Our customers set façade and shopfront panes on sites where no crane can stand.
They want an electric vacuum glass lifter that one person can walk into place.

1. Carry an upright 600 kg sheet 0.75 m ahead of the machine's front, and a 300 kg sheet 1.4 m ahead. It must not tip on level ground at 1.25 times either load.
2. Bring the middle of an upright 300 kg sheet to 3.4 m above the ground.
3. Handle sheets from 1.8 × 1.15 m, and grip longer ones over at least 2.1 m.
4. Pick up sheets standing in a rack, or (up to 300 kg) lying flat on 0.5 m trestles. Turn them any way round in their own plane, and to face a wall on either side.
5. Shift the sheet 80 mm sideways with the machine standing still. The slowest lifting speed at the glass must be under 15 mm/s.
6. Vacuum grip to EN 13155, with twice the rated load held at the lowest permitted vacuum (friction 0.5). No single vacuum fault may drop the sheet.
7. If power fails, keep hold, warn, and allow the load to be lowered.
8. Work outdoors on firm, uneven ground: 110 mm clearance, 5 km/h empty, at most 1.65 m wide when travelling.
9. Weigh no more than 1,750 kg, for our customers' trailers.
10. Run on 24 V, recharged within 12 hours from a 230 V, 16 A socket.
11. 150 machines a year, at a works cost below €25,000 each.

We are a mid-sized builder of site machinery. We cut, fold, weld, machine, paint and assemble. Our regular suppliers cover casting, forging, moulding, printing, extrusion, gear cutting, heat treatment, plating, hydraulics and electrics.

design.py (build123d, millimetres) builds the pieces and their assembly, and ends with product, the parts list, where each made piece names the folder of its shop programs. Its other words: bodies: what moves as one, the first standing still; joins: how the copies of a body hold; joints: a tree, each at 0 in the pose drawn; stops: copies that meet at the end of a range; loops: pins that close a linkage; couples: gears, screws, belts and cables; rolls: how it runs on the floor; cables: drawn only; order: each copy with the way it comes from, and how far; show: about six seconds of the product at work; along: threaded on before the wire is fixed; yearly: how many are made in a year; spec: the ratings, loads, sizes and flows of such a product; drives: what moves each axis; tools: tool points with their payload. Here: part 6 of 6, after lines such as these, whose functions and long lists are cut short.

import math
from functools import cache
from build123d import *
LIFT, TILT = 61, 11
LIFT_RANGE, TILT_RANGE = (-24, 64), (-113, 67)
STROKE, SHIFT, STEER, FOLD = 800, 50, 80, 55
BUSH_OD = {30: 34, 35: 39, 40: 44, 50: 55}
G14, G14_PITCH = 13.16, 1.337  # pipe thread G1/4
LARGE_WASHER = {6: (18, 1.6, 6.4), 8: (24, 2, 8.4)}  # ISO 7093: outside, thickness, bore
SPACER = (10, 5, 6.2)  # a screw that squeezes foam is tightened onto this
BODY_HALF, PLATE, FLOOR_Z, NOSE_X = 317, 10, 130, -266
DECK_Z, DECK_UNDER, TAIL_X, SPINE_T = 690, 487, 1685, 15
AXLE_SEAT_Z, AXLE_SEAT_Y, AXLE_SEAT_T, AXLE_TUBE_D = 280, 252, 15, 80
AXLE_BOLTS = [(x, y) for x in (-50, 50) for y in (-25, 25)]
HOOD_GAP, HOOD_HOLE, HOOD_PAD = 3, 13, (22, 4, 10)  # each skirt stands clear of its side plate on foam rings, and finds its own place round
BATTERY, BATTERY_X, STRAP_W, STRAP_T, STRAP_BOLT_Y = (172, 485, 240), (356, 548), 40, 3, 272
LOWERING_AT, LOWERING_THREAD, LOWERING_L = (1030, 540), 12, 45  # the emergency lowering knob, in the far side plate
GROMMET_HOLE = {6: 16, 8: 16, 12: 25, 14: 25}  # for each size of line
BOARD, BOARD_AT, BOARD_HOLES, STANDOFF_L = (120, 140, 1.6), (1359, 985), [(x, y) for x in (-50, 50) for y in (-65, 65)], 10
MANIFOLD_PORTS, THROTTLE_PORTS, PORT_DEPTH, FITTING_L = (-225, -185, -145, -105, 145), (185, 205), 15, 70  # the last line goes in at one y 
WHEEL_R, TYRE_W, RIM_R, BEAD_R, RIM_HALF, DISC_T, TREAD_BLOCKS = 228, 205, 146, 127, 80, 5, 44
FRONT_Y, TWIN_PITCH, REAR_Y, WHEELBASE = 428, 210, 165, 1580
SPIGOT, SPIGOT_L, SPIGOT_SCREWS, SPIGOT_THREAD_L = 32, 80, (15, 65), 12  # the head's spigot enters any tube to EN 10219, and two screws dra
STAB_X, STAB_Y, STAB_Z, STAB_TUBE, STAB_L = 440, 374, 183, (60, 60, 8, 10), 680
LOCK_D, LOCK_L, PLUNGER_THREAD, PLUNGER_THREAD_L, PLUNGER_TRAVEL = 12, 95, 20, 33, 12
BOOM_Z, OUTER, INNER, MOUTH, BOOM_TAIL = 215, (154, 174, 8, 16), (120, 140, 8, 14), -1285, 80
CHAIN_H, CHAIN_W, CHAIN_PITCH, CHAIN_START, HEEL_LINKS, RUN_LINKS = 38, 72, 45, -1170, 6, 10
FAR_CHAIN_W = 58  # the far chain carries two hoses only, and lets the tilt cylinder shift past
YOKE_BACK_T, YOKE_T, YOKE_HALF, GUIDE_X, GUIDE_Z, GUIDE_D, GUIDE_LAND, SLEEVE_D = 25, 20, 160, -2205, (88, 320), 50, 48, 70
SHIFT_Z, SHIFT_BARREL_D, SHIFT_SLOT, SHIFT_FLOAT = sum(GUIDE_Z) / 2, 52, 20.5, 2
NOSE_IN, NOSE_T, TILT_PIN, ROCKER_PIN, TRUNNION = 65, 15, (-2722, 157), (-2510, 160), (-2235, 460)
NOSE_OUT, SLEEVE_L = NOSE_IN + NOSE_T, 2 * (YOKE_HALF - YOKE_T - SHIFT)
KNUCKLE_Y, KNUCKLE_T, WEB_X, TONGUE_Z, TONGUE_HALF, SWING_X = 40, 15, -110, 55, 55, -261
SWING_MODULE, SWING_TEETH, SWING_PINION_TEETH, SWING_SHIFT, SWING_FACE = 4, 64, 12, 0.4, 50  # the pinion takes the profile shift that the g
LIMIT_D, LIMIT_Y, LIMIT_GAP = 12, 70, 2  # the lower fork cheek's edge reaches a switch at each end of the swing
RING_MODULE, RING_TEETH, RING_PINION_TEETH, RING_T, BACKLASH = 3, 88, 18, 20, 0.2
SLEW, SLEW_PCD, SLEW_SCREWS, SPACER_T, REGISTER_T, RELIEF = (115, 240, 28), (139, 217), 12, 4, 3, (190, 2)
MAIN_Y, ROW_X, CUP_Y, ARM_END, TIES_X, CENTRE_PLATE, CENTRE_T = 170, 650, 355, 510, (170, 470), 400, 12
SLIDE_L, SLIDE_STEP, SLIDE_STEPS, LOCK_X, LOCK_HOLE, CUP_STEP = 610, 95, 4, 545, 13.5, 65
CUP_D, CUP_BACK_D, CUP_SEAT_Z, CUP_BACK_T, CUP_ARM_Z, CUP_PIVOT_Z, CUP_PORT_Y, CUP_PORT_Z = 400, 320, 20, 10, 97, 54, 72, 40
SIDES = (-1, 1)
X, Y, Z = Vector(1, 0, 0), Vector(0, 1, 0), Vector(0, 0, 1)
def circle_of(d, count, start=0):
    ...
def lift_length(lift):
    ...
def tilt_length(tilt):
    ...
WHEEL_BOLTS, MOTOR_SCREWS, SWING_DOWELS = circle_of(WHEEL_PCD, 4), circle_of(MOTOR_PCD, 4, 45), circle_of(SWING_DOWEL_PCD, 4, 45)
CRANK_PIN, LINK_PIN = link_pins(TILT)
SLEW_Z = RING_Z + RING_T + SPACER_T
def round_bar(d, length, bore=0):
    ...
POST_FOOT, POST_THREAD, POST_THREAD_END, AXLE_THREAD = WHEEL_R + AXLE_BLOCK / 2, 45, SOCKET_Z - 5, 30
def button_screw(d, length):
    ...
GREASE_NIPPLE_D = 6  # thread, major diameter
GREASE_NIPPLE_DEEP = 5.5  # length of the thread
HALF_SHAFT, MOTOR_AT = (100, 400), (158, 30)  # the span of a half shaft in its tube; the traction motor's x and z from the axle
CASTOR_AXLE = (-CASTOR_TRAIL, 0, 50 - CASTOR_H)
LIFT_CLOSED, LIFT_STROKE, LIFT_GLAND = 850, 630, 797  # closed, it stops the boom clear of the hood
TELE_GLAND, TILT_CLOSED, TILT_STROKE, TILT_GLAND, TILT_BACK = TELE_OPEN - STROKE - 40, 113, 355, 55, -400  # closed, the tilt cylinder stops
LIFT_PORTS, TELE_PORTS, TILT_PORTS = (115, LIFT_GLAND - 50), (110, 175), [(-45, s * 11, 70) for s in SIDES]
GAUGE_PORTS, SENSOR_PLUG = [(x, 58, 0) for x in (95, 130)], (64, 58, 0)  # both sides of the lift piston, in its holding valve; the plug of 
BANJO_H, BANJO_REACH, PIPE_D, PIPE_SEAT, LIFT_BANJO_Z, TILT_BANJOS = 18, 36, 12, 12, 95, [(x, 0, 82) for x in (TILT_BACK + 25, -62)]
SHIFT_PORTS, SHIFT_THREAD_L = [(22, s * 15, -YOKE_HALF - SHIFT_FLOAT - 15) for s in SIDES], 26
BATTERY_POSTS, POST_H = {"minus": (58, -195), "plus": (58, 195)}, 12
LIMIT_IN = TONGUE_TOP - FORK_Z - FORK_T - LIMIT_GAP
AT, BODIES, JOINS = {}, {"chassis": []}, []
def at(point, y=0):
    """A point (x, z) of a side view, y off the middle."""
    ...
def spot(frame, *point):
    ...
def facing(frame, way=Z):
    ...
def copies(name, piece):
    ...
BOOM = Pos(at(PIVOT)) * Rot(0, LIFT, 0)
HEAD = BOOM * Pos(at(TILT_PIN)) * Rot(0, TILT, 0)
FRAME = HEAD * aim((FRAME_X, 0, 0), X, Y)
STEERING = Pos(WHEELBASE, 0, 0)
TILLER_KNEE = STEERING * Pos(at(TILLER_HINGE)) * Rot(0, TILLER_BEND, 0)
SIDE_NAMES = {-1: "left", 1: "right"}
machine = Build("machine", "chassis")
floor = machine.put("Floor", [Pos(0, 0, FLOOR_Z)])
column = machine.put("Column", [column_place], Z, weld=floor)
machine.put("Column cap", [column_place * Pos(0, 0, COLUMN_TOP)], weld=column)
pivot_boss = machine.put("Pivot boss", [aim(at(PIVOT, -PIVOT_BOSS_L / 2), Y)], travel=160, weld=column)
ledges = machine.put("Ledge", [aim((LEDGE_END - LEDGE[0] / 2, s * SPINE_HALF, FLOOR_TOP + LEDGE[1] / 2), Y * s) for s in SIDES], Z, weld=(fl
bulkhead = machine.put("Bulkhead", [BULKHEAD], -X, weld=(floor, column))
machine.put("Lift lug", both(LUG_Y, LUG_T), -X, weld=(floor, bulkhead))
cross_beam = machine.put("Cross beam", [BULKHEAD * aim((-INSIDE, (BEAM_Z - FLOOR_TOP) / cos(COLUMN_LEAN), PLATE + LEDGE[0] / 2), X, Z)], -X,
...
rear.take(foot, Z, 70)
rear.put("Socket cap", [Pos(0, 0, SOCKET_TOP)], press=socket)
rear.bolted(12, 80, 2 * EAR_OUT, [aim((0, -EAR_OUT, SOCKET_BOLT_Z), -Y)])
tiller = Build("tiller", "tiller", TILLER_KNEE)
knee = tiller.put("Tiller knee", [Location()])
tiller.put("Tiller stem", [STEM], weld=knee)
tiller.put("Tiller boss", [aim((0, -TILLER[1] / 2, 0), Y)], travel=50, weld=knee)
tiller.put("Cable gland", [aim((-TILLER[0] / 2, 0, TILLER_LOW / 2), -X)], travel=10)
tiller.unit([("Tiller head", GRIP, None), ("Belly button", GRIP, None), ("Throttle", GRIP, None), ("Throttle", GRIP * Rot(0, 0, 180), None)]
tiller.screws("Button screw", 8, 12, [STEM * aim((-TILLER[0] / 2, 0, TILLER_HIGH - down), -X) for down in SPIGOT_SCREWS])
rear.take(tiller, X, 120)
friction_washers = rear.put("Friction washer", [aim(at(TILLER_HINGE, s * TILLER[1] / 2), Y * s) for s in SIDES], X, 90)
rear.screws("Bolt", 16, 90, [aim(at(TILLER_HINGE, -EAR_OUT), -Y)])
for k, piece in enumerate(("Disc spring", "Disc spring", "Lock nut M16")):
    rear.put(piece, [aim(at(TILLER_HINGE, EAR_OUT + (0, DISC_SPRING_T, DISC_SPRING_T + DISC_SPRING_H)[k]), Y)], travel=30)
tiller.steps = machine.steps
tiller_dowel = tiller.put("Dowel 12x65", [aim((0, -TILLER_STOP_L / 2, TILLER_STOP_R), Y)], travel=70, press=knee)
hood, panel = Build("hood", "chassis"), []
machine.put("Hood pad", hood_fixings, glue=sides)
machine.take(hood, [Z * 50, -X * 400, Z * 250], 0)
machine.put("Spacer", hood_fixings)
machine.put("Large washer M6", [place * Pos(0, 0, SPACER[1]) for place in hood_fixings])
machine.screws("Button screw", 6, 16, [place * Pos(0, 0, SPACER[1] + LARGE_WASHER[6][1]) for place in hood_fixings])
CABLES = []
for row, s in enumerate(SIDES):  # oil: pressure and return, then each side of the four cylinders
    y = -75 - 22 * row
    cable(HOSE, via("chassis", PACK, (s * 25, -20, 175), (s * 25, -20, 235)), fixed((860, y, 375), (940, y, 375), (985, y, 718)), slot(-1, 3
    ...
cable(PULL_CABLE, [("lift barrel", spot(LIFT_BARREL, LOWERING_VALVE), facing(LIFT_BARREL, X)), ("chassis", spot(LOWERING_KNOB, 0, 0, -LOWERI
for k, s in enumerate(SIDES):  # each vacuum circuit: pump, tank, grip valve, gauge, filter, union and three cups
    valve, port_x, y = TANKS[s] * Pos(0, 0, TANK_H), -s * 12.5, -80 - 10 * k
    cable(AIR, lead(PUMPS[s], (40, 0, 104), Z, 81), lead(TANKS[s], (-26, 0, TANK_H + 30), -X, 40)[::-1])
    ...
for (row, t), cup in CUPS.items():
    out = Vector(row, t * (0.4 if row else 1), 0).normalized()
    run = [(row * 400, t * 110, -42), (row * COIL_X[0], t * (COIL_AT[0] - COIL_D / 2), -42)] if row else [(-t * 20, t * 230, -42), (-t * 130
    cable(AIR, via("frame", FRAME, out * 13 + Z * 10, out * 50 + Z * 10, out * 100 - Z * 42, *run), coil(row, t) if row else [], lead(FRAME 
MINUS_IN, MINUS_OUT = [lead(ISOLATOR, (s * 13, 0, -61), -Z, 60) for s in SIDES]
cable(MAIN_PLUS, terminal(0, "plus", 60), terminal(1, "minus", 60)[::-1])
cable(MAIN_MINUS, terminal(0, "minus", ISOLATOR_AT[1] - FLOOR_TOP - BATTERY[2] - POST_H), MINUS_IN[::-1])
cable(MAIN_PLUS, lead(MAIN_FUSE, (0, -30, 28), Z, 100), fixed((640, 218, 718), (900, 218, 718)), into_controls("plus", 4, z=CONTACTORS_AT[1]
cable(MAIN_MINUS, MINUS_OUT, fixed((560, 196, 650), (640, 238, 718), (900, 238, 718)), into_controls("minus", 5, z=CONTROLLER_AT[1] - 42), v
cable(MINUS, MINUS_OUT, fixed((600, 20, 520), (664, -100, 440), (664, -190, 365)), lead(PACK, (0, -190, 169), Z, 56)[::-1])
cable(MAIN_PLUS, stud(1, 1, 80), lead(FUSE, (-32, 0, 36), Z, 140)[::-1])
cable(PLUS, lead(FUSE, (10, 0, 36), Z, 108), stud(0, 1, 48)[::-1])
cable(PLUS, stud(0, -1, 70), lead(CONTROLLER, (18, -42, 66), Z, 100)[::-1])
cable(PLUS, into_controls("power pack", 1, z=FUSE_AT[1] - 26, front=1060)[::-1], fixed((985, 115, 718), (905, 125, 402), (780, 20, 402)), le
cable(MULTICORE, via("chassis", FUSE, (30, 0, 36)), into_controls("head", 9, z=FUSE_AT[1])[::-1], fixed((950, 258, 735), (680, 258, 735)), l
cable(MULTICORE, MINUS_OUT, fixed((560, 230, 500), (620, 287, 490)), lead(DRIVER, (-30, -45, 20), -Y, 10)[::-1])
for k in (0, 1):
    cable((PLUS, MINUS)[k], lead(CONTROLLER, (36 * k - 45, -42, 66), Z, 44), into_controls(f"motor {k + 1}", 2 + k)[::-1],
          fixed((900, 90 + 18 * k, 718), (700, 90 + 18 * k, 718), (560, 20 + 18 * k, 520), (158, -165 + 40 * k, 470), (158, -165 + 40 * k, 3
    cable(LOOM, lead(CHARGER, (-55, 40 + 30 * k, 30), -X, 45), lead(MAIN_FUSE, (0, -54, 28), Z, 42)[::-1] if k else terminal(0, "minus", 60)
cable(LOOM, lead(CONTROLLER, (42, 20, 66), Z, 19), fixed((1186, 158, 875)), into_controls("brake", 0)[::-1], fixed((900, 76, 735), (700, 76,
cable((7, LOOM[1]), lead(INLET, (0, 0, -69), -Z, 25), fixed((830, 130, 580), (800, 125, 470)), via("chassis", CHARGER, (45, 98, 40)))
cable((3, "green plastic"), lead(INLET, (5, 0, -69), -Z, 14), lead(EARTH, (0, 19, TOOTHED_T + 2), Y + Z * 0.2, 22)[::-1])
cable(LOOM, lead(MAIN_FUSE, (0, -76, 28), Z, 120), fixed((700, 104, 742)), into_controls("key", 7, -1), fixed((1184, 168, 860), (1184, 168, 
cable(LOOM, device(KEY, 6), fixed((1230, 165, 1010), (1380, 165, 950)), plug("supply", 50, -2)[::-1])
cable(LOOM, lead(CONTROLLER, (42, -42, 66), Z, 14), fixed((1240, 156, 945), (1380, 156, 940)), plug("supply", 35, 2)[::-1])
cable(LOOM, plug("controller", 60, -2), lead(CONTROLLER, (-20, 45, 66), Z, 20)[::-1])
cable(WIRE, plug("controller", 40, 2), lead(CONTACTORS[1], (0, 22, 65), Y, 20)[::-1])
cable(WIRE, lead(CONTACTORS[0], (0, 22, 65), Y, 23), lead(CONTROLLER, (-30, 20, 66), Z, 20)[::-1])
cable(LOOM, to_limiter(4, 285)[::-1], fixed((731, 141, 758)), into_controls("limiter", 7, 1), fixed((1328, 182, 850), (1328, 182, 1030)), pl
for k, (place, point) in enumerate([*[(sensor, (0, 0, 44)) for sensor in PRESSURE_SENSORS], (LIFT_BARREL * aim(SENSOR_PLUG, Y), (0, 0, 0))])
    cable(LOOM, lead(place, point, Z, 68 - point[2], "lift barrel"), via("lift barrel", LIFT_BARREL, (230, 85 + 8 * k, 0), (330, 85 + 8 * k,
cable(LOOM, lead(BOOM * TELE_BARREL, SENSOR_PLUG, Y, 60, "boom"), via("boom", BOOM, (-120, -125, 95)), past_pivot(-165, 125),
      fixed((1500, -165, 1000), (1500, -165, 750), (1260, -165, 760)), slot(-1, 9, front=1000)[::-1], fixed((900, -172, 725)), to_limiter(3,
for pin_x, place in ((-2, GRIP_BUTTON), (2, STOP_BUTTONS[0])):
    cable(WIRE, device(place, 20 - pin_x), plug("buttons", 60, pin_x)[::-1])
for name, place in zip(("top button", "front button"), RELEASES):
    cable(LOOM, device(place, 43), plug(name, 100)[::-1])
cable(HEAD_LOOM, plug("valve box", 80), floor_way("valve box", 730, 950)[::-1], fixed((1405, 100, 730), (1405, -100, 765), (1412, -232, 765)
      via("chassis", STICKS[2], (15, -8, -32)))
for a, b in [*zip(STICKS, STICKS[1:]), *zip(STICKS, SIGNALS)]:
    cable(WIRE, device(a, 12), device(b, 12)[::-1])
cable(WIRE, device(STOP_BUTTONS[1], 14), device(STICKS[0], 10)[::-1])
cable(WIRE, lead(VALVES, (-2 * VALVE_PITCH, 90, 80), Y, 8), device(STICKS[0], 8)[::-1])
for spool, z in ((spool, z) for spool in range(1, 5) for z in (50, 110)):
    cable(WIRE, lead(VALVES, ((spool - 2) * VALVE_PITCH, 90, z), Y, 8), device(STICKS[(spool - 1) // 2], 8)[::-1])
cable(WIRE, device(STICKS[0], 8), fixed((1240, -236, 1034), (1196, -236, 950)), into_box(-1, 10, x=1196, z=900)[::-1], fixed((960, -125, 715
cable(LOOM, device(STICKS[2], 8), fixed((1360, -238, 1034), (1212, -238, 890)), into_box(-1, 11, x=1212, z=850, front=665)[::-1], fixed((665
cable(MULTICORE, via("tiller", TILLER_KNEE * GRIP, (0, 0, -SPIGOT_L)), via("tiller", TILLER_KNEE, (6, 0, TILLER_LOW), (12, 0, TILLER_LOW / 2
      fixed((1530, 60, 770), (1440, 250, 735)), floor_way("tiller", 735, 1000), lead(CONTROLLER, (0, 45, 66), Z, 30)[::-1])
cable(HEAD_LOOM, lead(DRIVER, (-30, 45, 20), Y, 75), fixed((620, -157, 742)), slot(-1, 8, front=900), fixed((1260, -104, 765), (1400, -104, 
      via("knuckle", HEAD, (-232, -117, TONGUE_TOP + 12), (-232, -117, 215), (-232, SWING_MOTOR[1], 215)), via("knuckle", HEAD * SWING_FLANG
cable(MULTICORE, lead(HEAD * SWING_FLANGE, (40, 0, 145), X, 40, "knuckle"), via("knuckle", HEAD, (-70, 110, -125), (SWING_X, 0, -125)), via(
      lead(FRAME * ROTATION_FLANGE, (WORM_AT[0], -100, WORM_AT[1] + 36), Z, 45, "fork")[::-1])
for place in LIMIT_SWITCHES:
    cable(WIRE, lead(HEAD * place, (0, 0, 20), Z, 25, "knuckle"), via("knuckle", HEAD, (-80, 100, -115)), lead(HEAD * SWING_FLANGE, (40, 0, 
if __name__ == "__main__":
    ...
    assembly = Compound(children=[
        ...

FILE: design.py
        *copies("Hood pad", round_bar(*HOOD_PAD)),  # Hood pad
        *copies("Spacer", round_bar(*SPACER)),  # Spacer
        *copies("Large washer M6", round_bar(*LARGE_WASHER[6])),  # Large washer M6
        *copies("Button screw M6x16", button_screw(6, 16)),  # Button screw M6x16
    ])

# ======== The product
ORANGE, DARK, ZINC, YELLOW_ZINC, BLACK, STEEL = "#f9a008 paint", "#232c36 paint", "zinc steel", "#b5a06a paint", "black plastic", "steel"
S355, S235 = "structural steel S355", "mild steel S235"
MADE = [
    (S355, ORANGE, "Floor, Column, Column cap, Pivot boss, Ledge, Bulkhead, Lift lug, Cross beam, Side plate, Inlet side plate, Front plate, Axle seat, Axle gusset, Battery stop, Stabiliser doubler, Cross web, Spine bottom, Steering tube, Stop peg, Spine side, "
     "Ballast stub, Spine top, Spine end, Stabiliser base, Stabiliser ear, Stabiliser peg, Stabiliser arm, Stabiliser boss, Stabiliser tip, Castor pad, Outer boom, Tail plate, Boom cheek, Lift bracket, "
     "Lifting bar, Lift boss, Telescope boss, Duct packer, Hose duct, Knuckle web, Lower tongue, Upper tongue, Knuckle cheek, Tilt boss, Crank boss, Fork base, Lower fork cheek, "
     "Upper fork cheek, Gear guard, Pinion guard, Guard floor, Centre plate, Main tube, Cross tie, Middle arm, Plunger pad, End arm, Arm sleeve, Slide tube, Rocker hub, Rocker arm"),
    ("wear steel 450 HB", ORANGE, "Curved link"),
    ("PA12", "#f9a008 plastic", "Pinion shroud"),
    ("PA12", BLACK, "Tube liner, Slide shoe"),
    (S235, ORANGE, "Mouth collar, Cup saddle"),
    (S355, DARK, "Axle block, Rear axle, Steering post, Steering sector, Inner boom, Yoke plate, Yoke ear, Telescope lug, Near chain seat, Nose floor, Nose plate, Guide sleeve"),
    (S355, "silver paint", "Rear hub, Hub flange, Twin tube, Twin inner flange, Twin outer flange"),
    (S235, DARK, "Ballast plate, Tank foot, Tank shell, Tank lid, Valve box back, Valve box shell, Control box back, Control box shell, Box rear, Box floor, Box strip, Grommet floor, Cover frame, Sealed cover, "
     "Far chain seat, Tiller socket, Steering cap, Tiller ear, Tiller knee, Tiller stem, Tiller boss"),
    ("steel DC01", DARK, "Hood deck, Hood crown, Hood shoulder, Hood slope, Hood nose, Hood seat, Box cover"),
    (S235, ZINC, "Battery strap, Shelf, Shelf shim, Pad shim, Small retainer, Large retainer, Guide retainer, Bearing spacer, Cup ring"),
    (S355, ZINC, "Ballast washer, Pad keeper"),
    ("steel C45", ZINC, "Lock pin"),
    (S235, "blackened steel", "Manifold"),
    ("steel C45", "blackened steel", "Ring gear"),
    ("alloy steel 42CrMo4", ORANGE, "Swing gear"),
    ("alloy steel 42CrMo4", "blackened steel", "Swing pinion, Rotation pinion, Trunnion pin"),
    ("alloy steel 42CrMo4", ZINC, "Stabiliser pin, Lift foot pin, Pivot pin, Telescope foot pin, Telescope rod pin, Tilt pin, Rocker pin, Crank pin, Link pin, Swing pin"),
    ("hardened shaft steel", "chrome", "Guide rod"),
    ("PA6", BLACK, "Mouth pad, Tail pad"),
    ("aluminium A356", "#2b2d30 paint", "Cup back"),
    ("rubber EPDM", "#b9bab6 rubber", "Cup pad"),
    ("rubber EPDM", "black rubber", "Cup cushion"),
    ("foam", "black foam", "Cover gasket"),
    ("FR4", "green plastic", "Relay board"),
]
STANDARDS = {"Bolt": "ISO4017", "Cap screw": "ISO4762", "Button screw": "ISO7380", "Sunk screw": "ISO10642", "Set screw": "ISO4026", "Lock nut": "ISO7040", "Dowel": "ISO2338"}


def thread(d, pitch, start, way, length, male=False):
    return {"male": male, "d": d, "pitch": pitch, "from": Vector(start), "to": Vector(start) + way * length}


def unit(name, *parts, **more):
    """The parts (piece, finish, grams, threads) of one bought thing."""
    return {piece: {"bought": name, "finish": finish, "grams": grams, **more, **({"threads": threads} if threads else {})} for piece, finish, grams, *threads in parts}


MOTOR_THREADS = [thread(8, 1.25, (*point, 0), Z, 14) for point in MOTOR_SCREWS]
PANEL_THREAD = thread(22, 1, (0, 0, 0), -Z, 16, True)
pipe_thread = lambda length: thread(G14, G14_PITCH, (0, 0, 0), -Z, length, True)
BOUGHT = [
    unit("transaxle with motor 24 V 3 kW, 30:1, with differential and spring-applied brake, half shafts 50 for 2600 kg on twin wheels",
         ("Transaxle", DARK, 58000, *[thread(12, 1.75, (x, s * AXLE_SEAT_Y + y, AXLE_SEAT_Z - WHEEL_R), -Z, 26) for s in SIDES for x, y in AXLE_BOLTS]),
         ("Half shaft", STEEL, 7600, *[thread(12, 1.75, (*point, FRONT_Y - DISC_T / 2), -Z, 16) for point in WHEEL_BOLTS])),
    unit("wheel with tubeless tyre 205/50-10, 10 ply, 750 kg, 4 x 130", ("Rim", "silver paint", 5200), ("Tyre", "#2e2e30 rubber", 5600)),
    unit("heavy-duty swivel castor, top plate 100 x 85, forged head, 100 x 45 polyurethane on iron, 700 kg rolling, 1400 kg standing",
         ("Castor plate", ZINC, 500), ("Castor fork", "#b08d3c paint", 950), ("Castor wheel", "#e8c98a plastic", 1150)),
    unit("taper roller bearing 30207, 35 x 72 x 18.25", ("Cup 30207", STEEL, 106), ("Cone 30207", STEEL, 214)),
    unit("taper roller bearing 30210, 50 x 90 x 21.75", ("Cup 30210", STEEL, 178), ("Cone 30210", STEEL, 362)),
    unit("bolted crossed roller bearing 115 x 240 x 28, static 135 kN", ("Slew outer ring", STEEL, 3971),
         ("Slew inner ring", STEEL, 2829, *[thread(8, 1.25, (*point, 0), Z, SLEW[2]) for point in circle_of(SLEW_PCD[0], SLEW_SCREWS)])),
    *[unit(f"wrapped composite bush {d} x {BUSH_OD[d]} x {length}", (f"Bush {d}x{length}", "bronze", round(0.0061 * (BUSH_OD[d] ** 2 - d ** 2) * length)))
      for d, length in ((30, 20), (30, 30), (40, 40), (50, 40))],
    unit("flanged composite bush 40 x 44 x 26, flange 53", ("Flanged bush", "bronze", 62)),
    unit("flanged composite bush 30 x 34 x 16, flange 42", ("Pinion bush", "bronze", 32)),
    unit("parallel key DIN6885 A 14 x 9 x 70, steel C45", ("Swing key", STEEL, 66)),
    unit("shaft seal 60 x 90 x 8, NBR", ("Post seal", "black rubber", 45)),
    unit("shaft seal 75 x 90 x 8, NBR, with dust lip", ("Cap seal", "black rubber", 28)),
    unit("shaft seal 45 x 72 x 8, NBR", ("Hub seal", "black rubber", 32)),
    unit("bearing lock nut KM9, M45 x 1.5, with nylon insert", ("Post nut", STEEL, 120, thread(POST_THREAD, 1.5, (0, 0, 0), Z, 10))),
    unit("bearing lock nut KM6, M30 x 1.5, with nylon insert", ("Axle nut", STEEL, 43, thread(AXLE_THREAD, 1.5, (0, 0, 0), Z, 7))),
    unit("slotted ring nut M52 x 1.5", ("Barrel nut", STEEL, 100, thread(SHIFT_BARREL_D, 1.5, (0, 0, 0), Z, 8))),
    unit("hub dust cap 72, NBR on a steel shell", ("Hub cap", "#3a3a3c rubber", 45), material="rubber NBR"),
    unit("dust cap 40, NBR on a steel shell", ("Socket cap", "#3a3a3c rubber", 14), material="rubber NBR"),
    unit("disc spring A 31.5 for M16, pressed to 2.0 high, 3300 N", ("Disc spring", "blackened steel", 8)),
    unit("friction washer 16.5 x 40 x 5, moulded brake lining", ("Friction washer", "#4a4038 plastic", 10)),
    *[unit(f"self-adhesive EPDM edge trim, {length} mm", (piece, "black rubber", grams), material="rubber EPDM") for piece, length, grams in (("Slot trim", 370, 13), ("Box trim", 760, 16), ("Duct trim", 215, 4))],
    *[unit(f"NBR membrane grommet IP67 for a {hole} mm hole, pierced for {d} mm", (f"Grommet {d}", "black rubber", hole // 8), material="rubber NBR") for d, hole in GROMMET_HOLE.items()],
    unit("toothed lock washer DIN6797 A 5.3", ("Toothed washer", ZINC, 0.2)),
    unit("self-adhesive foam strip 40 x 10, 620 mm", ("Strap foam", "black foam", 33), material="foam"),
    unit("self-adhesive foam strip 15 x 9, 380 mm", ("Stop foam", "black foam", 7), material="foam"),
    unit("self-adhesive foam ring 10 x 22 x 4, closed-cell EPDM", ("Hood pad", "black foam", 0.2), material="foam"),
    unit("round spacer M6 x 5, plain, outside 10, zinc steel", ("Spacer", ZINC, 1.9)),
    unit("large washer ISO7093 M6, 18 x 1.6, zinc steel", ("Large washer M6", ZINC, 2.8)),
    unit("large washer ISO7093 M8, 24 x 2, zinc steel", ("Large washer M8", ZINC, 6.2)),
    unit("hardened washer for M30, 31 x 56 x 4, 300 HV", ("Axle washer", STEEL, 54)),
    unit("grease nipple M6, DIN 71412 A, straight", ("Grease nipple", ZINC, 3.1, thread(GREASE_NIPPLE_D, 1, (0, 0, 0), -Z, GREASE_NIPPLE_DEEP, True)), material="zinc steel"),
    unit("male-female hexagon standoff M3 x 10 + 6, 5.5 across flats, brass", ("Standoff", "brass", 2, thread(3, 0.5, (0, 0, 0), -Z, 6, True), thread(3, 0.5, (0, 0, STANDOFF_L), -Z, 6))),
    unit("ribbed plug for square tube 60 x 60", ("Tube plug", BLACK, 24)),
    unit("hydraulic cylinder 80/45 x 630, 180 bar, with composite bushes, holding valve, cable-pulled emergency lowering valve with 0.8 mm orifice, two gauge ports and built-in stroke sensor",
         ("Lift barrel", DARK, 18300, *[thread(G14, G14_PITCH, point, -Y, 13) for point in GAUGE_PORTS], thread(G14, G14_PITCH, (LIFT_PORTS[1], 0, LIFT_BANJO_Z), -Z, 13)),
         ("Lift banjo", YELLOW_ZINC, 90, pipe_thread(11)), ("Lift rod", "chrome", 11500), ("Lift eye bush", "bronze", 82)),
    unit("push-pull cable 5 mm with red knob, spring return and M12 panel thread", ("Lowering knob", "red plastic", 90, thread(LOWERING_THREAD, 1.75, (0, 0, 0), -Z, PLATE + 2, True))),
    unit("pressure sensor G1/4, 0 to 250 bar, 4 to 20 mA, 24 V", ("Pressure sensor", "stainless steel", 70, pipe_thread(11))),
    unit("hydraulic cylinder 63/36 x 800, 180 bar, with holding valve and built-in stroke sensor", ("Telescope barrel", DARK, 13500), ("Telescope rod", "chrome", 9000)),
    unit("hydraulic trunnion cylinder 90/40 x 355, 180 bar, with composite bushes and holding valve", ("Tilt barrel", DARK, 16200, *[thread(G14, G14_PITCH, point, -Z, 13) for point in TILT_BANJOS]),
         ("Tilt banjo", YELLOW_ZINC, 90, pipe_thread(11)), ("Tilt pipe", DARK, 95), ("Tilt rod", "chrome", 7000), ("Trunnion bush", "bronze", 22), ("Clevis bush", "bronze", 23)),
    unit("hydraulic through-rod cylinder 40/25 x 100, 180 bar", ("Shift barrel", DARK, 1700, thread(SHIFT_BARREL_D, 1.5, (0, 0, NOSE_OUT), Z, 9, True)),
         ("Shift rod", DARK, 1900, thread(20, 2.5, (0, 0, YOKE_HALF), Z, SHIFT_THREAD_L, True), *[thread(G14, G14_PITCH, point, -X, 13) for point in SHIFT_PORTS])),
    unit("hydraulic power pack 24 V 2 kW, 6 l/min, 160 bar, 10 l tank, with relief valve and start solenoid", ("Power pack", DARK, 29000)),
    unit("solenoid valve bank, 24 V 30 W coils: an inlet with proportional three-way flow regulator, 0.3 to 6 l/min, and ramp amplifier; "
         "four 4/3 sections with flow limiters and manual overrides, closed-centre but for the lift's, whose ports are open to tank at rest", ("Valve bank", STEEL, 10200)),
    unit("hose end G1/4 with captive seal, swivel nut and ferrule for DN6 hose", ("Hose end", YELLOW_ZINC, 85, pipe_thread(10))),
    unit("needle valve cartridge G1/4", ("Needle valve", BLACK, 110, pipe_thread(11))),
    unit("screw plug DIN908 G1/4, with captive seal", ("Screw plug", ZINC, 16, pipe_thread(12))),
    unit("polypropylene clamp for three lines", ("Hose clamp", BLACK, 35)),
    *[unit(f"cable chain {CHAIN_H} x {width}, pitch {CHAIN_PITCH}, nylon", (single, BLACK, grams), (f"{side} chain heel", BLACK, grams * HEEL_LINKS), (f"{side} chain run", BLACK, grams * RUN_LINKS))
      for side, single, width, grams in (("Near", "Chain link", CHAIN_W, 26), ("Far", "Far chain link", FAR_CHAIN_W, 24))],
    unit("planetary gear motor 24 V 250 W, size 125 with hollow output 50, 1000:1, 560 N m rated, 800 N m peak, with brake",
         ("Swing gearbox", STEEL, 7400), ("Swing motor", "#1c1c1e paint", 3000), ("Swing shaft", STEEL, 1200)),
    unit("worm gear motor 24 V 200 W, size 50 with planetary first stage, 600:1, 140 N m rated, 200 N m peak, self-locking",
         ("Rotation gearbox", "#3c3f44 paint", 3600, *MOTOR_THREADS), ("Rotation motor", "#1c1c1e paint", 2100), ("Rotation shaft", STEEL, 380)),
    unit("inductive limit switch M12 x 1, flush, range 4 mm, opening, 24 V, with lock nut", ("Limit switch", "brass", 25, thread(LIMIT_D, 1, (0, 0, 0), -Z, LIMIT_IN, True))),
    unit("two-channel DC motor driver 24 V, 2 x 20 A, sealed, with ramps, current limits, brake output and limit switch inputs", ("Head driver", "aluminium", 520)),
    unit("AGM battery 12 V 150 Ah, M8 terminals", ("Battery", "dark grey plastic", 44000, *[thread(8, 1.25, (*point, BATTERY[2] + POST_H), -Z, POST_H) for point in BATTERY_POSTS.values()])),
    unit("battery terminal fuse block, 250 A, 30 A and 20 A, with cover", ("Terminal fuse", "red plastic", 130)),
    unit("battery isolator switch 24 V 300 A, IP66, flush, with covered studs", ("Isolator", "red plastic", 240)),
    unit("flanged mains inlet 230 V 16 A, IP66, with screwed cap and sealed back box", ("Mains inlet", "blue plastic", 160)),
    unit("crimp lug M5 for the earth wire", ("Earth lug", "brass", 1)),
    unit("battery charger 230 V to 24 V 15 A, fused, in a sealed and earthed case", ("Charger", "aluminium", 2200)),
    unit("traction controller 24 V 300 A, with ramps, brake and contactor outputs, and inputs for inhibit, interlock and second speed", ("Controller", "aluminium", 1100)),
    unit("load moment limiter 24 V 3 W, sealed, with load chart, four sensor inputs and three outputs", ("Moment limiter", "aluminium", 450)),
    unit("sealed contactor 24 V 250 A, with rubber boots on its studs", ("Contactor", BLACK, 480)),
    unit("covered distribution block 300 A, with fuses of 160 A, 125 A and 40 A", ("Fuse holder", BLACK, 220)),
    unit("tiller head 24 V with throttle wings, dead-man and belly switches, on a steel spigot",
         ("Tiller head", "#2c333c plastic", 1900, *[thread(8, 1.25, (-SPIGOT / 2, 0, -down), X, SPIGOT_THREAD_L) for down in SPIGOT_SCREWS]),
         ("Belly button", "#a82a22 plastic", 150), ("Throttle", "#ee7a4c plastic", 50)),
    unit("two-axis proportional joystick 22 mm, with direction switches 24 V 6 A", ("Joystick", "#3c3f44 plastic", 60, PANEL_THREAD)),
    unit("emergency stop button 22 mm, twist release, 24 V 10 A", ("Stop button", "red plastic", 45, PANEL_THREAD)),
    unit("key switch 22 mm, 24 V 20 A", ("Key switch", "chrome", 70, PANEL_THREAD)),
    unit("push button 22 mm, 24 V 6 A", ("Push button", "green plastic", 25, PANEL_THREAD)),
    unit("push button 22 mm with guard collar, 24 V 6 A", ("Release button", "yellow plastic", 32, PANEL_THREAD)),
    unit("signal lamp 22 mm, green, 24 V", ("Vacuum lamp", "green plastic", 18, PANEL_THREAD)),
    unit("signal lamp 22 mm, red, 24 V", ("Overload lamp", "red plastic", 18, PANEL_THREAD)),
    unit("piezo sounder 22 mm, 6 to 28 V, 95 dB", ("Sounder", BLACK, 18, PANEL_THREAD)),
    unit("screw-on contact base for 22 mm devices, 24 V 20 A", ("Contact block", BLACK, 40, thread(22, 1, (0, 0, 0), Z, 15))),
    unit("vacuum gauge 50 mm, back entry G1/4, -1 to 0 bar", ("Vacuum gauge", "stainless steel", 110, pipe_thread(13))),
    unit("brass lock nut G1/4", ("Gauge nut", "brass", 4.5, thread(G14, G14_PITCH, (0, 0, 0), Z, 5))),
    unit("diaphragm vacuum pump 24 V 60 W, 32 l/min, to -90 kPa, with check valve", ("Vacuum pump", "aluminium", 1600)),
    unit("3/2 latching solenoid valve G1/4 with two coils on separate plugs, 24 V 8 W, and two vacuum switches", ("Grip valve", "brass", 780, pipe_thread(11))),
    unit("twin vacuum filter and water trap, with clear bowls", ("Vacuum filter", "#c9ccd0 plastic", 160)),
    unit("two-way rotary union for vacuum, three outlets a way", ("Union body", "aluminium", 260), ("Union spindle", STEEL, 620, thread(AXLE_THREAD, 1.5, (0, 0, 20), Z, 10, True))),
    unit("mini ball valve G1/4 with 8 mm push-in port", ("Cup valve", "chrome", 75, pipe_thread(9)), ("Valve handle", "red plastic", 4)),
    unit("index plunger M20x1.5, pin 12, travel 12, with rest position", ("Plunger body", ZINC, 66, thread(PLUNGER_THREAD, 1.5, (0, 0, -1), -Z, PLUNGER_THREAD_L - 1, True)), ("Plunger pin", BLACK, 66)),
]
PIECES = {name: {"folder": name.lower().replace(" ", "_"), "material": material, "finish": finish} for material, finish, names in MADE for name in names.split(", ")}

PIECES |= {name: {"bought": f"{STANDARDS[kind]} {size}"} for name in AT for kind, _, size in [name.rpartition(" ")] if kind in STANDARDS}
PIECES |= {"Clinch nut": {"bought": "CLINCH M5"}, "Insert": {"bought": "INSERT M6x12"}, "Cable gland": {"bought": "GLAND M16", "finish": BLACK}}
PIECES |= {name: entry for parts in BOUGHT for name, entry in parts.items()}


def joint(name, kind, parent, frame, point, axis, span=None, moves=None, **more):
    return {"name": name, "type": kind, "on": parent, "moves": moves or name, "at": spot(frame, point), "axis": facing(frame, axis), **({"range": span} if span else {}), **more}


def relative(span, pose):
    return [end - pose for end in span]


WORLD, ORIGIN = Location(), Vector()
JOINTS = [
    joint("lift", "hinge", "chassis", BOOM, ORIGIN, Y, relative(LIFT_RANGE, LIFT), "boom"),
    joint("telescope", "slide", "boom", BOOM, (MOUTH, 0, BOOM_Z), -X, [-STROKE, 0], "inner boom"),
    joint("side shift", "slide", "inner boom", BOOM, (GUIDE_X, 0, GUIDE_Z[0]), Y, [-SHIFT, SHIFT], "nose"),
    joint("tilt", "hinge", "nose", HEAD, ORIGIN, Y, relative(TILT_RANGE, TILT), "knuckle"),
    joint("swing", "hinge", "knuckle", HEAD, (SWING_X, 0, 0), Z, [-90, 90], "fork"),  # between the limit switches
    joint("rotation", "hinge", "fork", FRAME, (0, 0, SLEW_Z + SLEW[2] / 2), Z, moves="frame"),  # endless, since only the rotary union crosses it
    joint("swing pinion", "hinge", "knuckle", HEAD * SWING_FLANGE, ORIGIN, Z),
    joint("rotation pinion", "hinge", "fork", FRAME * ROTATION_FLANGE, ORIGIN, Z),
    joint("lift barrel", "hinge", "chassis", LIFT_BARREL, ORIGIN, Y),
    joint("lift rod", "slide", "lift barrel", LIFT_BARREL, (LIFT_GLAND, 0, 0), X, relative((LIFT_CLOSED, LIFT_CLOSED + LIFT_STROKE), lift_length(LIFT))),
    joint("rocker", "hinge", "nose", BOOM, at(ROCKER_PIN), Y),
    joint("link", "hinge", "rocker", BOOM, at(LINK_PIN), Y),
    joint("tilt barrel", "hinge", "nose", BOOM, at(TRUNNION), Y),
    joint("tilt rod", "slide", "tilt barrel", BOOM * TILT_BARREL, ORIGIN, X, relative((TILT_CLOSED, TILT_CLOSED + TILT_STROKE), tilt_length(TILT))),
    joint("steering", "hinge", "chassis", STEERING, (0, 0, DECK_Z), Z, [-STEER, STEER], holds_by="hand", after={"tiller": 30}),  # upright, the tiller steers only as far as the boxes let it
    joint("tiller", "hinge", "steering", TILLER_KNEE, ORIGIN, Y, [0, FOLD], holds_by=[friction_washers[0], knee[0]]),  # two nested disc springs press both washers: 65 N m
]
STOPS = [{"joint": "steering", "at": s * STEER, "between": ["Steering sector-1", "Stop peg-1"]} for s in SIDES]
STOPS += [{"joint": "tiller", "at": end, "between": [tiller_dowel[0], tiller_ears[0]]} for end in (0, FOLD)]
for k, (s, side) in enumerate(SIDE_NAMES.items()):
    JOINTS += [
        joint(f"{side} drive wheel", "hinge", "chassis", WORLD, (0, s * HALF_SHAFT[1], WHEEL_R), Y),
        joint(f"{side} rear wheel", "hinge", "steering", STEERING, (0, s * REAR_Y, WHEEL_R), Y),
        joint(f"{side} lock pin", "slide", "chassis", AT["Lock pin"][k], ORIGIN, Z, [0, LOCK_L], loose=True),
        joint(f"{side} stabiliser", "hinge", "chassis", WORLD, (STAB_X, s * STAB_Y, STAB_Z), -Z * s, [0, 90], holds_by=[f"Lock pin-{k + 1}", f"Stabiliser arm-{k + 1}"]),
        joint(f"{side} castor", "hinge", f"{side} stabiliser", AT["Castor fork"][k], ORIGIN, Z),
        joint(f"{side} castor wheel", "hinge", f"{side} castor", AT["Castor wheel"][k], CASTOR_AXLE, Y),
        joint(ARM_BODY[s], "slide", "frame", FRAME, (s * LOCK_X, MAIN_Y, 0), X * s, [0, SLIDE_STEPS * SLIDE_STEP],
              after={LOCK_NAMES[s, t]: PLUNGER_TRAVEL for t in SIDES}, holds_by=[PLUNGERS[s, -1][1], f"Slide tube-{2 * k + 1}"]),
        *[joint(LOCK_NAMES[s, t], "slide", "frame", FRAME * LOCKS[s, t], ORIGIN, Z, [0, PLUNGER_TRAVEL], holds_by=PLUNGERS[s, t]) for t in SIDES],
    ]
    STOPS += [{"joint": f"{side} stabiliser", "at": 90 * end, "between": [f"Stabiliser arm-{k + 1}", f"Stabiliser peg-{2 * k + 1 + end}"]} for end in (0, 1)]
    STOPS += [{"joint": ARM_BODY[s], "at": 0, "between": [f"Arm sleeve-{2 * k + 1}", main_tubes[0]]},
              {"joint": ARM_BODY[s], "at": SLIDE_STEPS * SLIDE_STEP, "between": [f"Slide shoe-{2 * k + 1}", f"Tube liner-{2 * k + 1}"]}]
for links in CHAINS.values():
    for (parent, before), (body, place) in zip(links, links[1:]):
        if body not in (parent, "inner boom"):
            bent = facing(before, X).get_angle(facing(place, X))
            JOINTS.append(joint(body, "hinge", parent, BOOM * place, ORIGIN, -Y, [-bent - 5, 35 - bent], limp=True))

product = {
    "name": "Electric vacuum glass lifter",
    "yearly": 150,
    "pieces": PIECES,
    "bodies": BODIES,
    "joins": JOINS,
    "joints": JOINTS,
    "stops": STOPS,
    "loops": [{"between": ["lift rod", "boom"], "at": at(lift_pin), "axis": Y},
              {"between": ["link", "knuckle"], "at": spot(BOOM, at(CRANK_PIN)), "axis": Y},
              {"between": ["tilt rod", "rocker"], "at": spot(BOOM, at(LINK_PIN)), "axis": Y},
              *[{"between": [links[-2][0], "inner boom"], "at": spot(BOOM * links[-1][1], ORIGIN), "axis": Y} for links in CHAINS.values()]],
    "couples": [{"follows": "swing pinion", "drive": "swing", "ratio": -SWING_TEETH / SWING_PINION_TEETH, "between": ["Swing pinion-1", "Swing gear-1"]},
                {"follows": "rotation pinion", "drive": "rotation", "ratio": -RING_TEETH / RING_PINION_TEETH, "between": ["Rotation pinion-1", "Ring gear-1"]}],
    "rolls": {"along": [-1, 0, 0], "driven_by": "left drive wheel",
              "wheels": [["left drive wheel", "Tyre-1", "Tyre-2"], ["right drive wheel", "Tyre-3", "Tyre-4"], ["left rear wheel", "Tyre-5"], ["right rear wheel", "Tyre-6"]]},
    # The cylinders work at 160 bar and are relieved at 180. The lift is rated up to 45 degrees, where the load's moment falls faster than the lever.
    # The telescope is rated by its pull; dry pads, at friction 0.3, ask 27 kN at the limiter's cut-off.
    "drives": [
        *[{"joint": f"{side} drive wheel", "by": ["Transaxle-1", f"Half shaft-{k + 1}"], "rated": 220, "peak": 500, "speed": 350, "brake": True} for k, side in enumerate(SIDE_NAMES.values())],
        {"joint": "lift", "by": ["Lift barrel-1", "Lift rod-1"], "rated": 30000, "peak": 33500, "speed": 2.5, "brake": True},
        {"joint": "telescope", "by": ["Telescope barrel-1", "Telescope rod-1"], "rated": 33500, "peak": 37500, "speed": 32, "brake": True},
        {"joint": "side shift", "by": ["Shift rod-1", "Shift barrel-1"], "rated": 12000, "peak": 13500, "speed": 15, "brake": True},
        {"joint": "tilt", "by": ["Tilt barrel-1", "Tilt rod-1"], "rated": 5300, "peak": 5900, "speed": 7, "brake": True},
        {"joint": "swing", "by": ["Swing gearbox-1", "Swing shaft-1"], "rated": 2800, "peak": 4000, "speed": 3, "brake": True},
        {"joint": "rotation", "by": ["Rotation gearbox-1", "Rotation shaft-1"], "rated": 650, "peak": 950, "speed": 6, "brake": True}],
    "tools": [{"on": "Centre plate-1", "at": spot(FRAME, 0, 0, -CUP_ARM_Z), "payload_kg": 600}],  # with the boom drawn in; level and out it is rated 300 kg, cut off at 330 and tips at 400
    "cables": CABLES,
    "order": machine.steps,
    "show": [
        {"move": {"lift": -48, "telescope": -600, "tilt": -24}, "seconds": 1.6},
        {"move": {"left drive wheel": -120, "telescope": -350}, "seconds": 0.9},
        {"move": {"lift": -28, "tilt": -44, "rotation": 90}, "seconds": 1.4},
        {"move": {"swing": 35, "side shift": 50, "telescope": 0}, "seconds": 1.1},
        {"move": {"lift": 0, "tilt": 0, "swing": 0, "side shift": 0, "rotation": 0, "left drive wheel": 0}, "seconds": 1.5}],
    "spec": {"grams": 1750000, "volts": 24,
             "flows": [{"of": "oil", "bar": 160, "in": spot(MANIFOLD_AT, 0, THROTTLE_PORTS[0], -12), "out": spot(MANIFOLD_AT, 0, THROTTLE_PORTS[1], 12)},
                       {"of": "air", "in": spot(FRAME * CUPS[0, 1], 0, CUP_PORT_Y, CUP_SEAT_Z + 2), "out": spot(FRAME * CUPS[0, 1], 0, CUP_PORT_Y, CUP_PORT_Z + 40), "bore": 6}]},
}
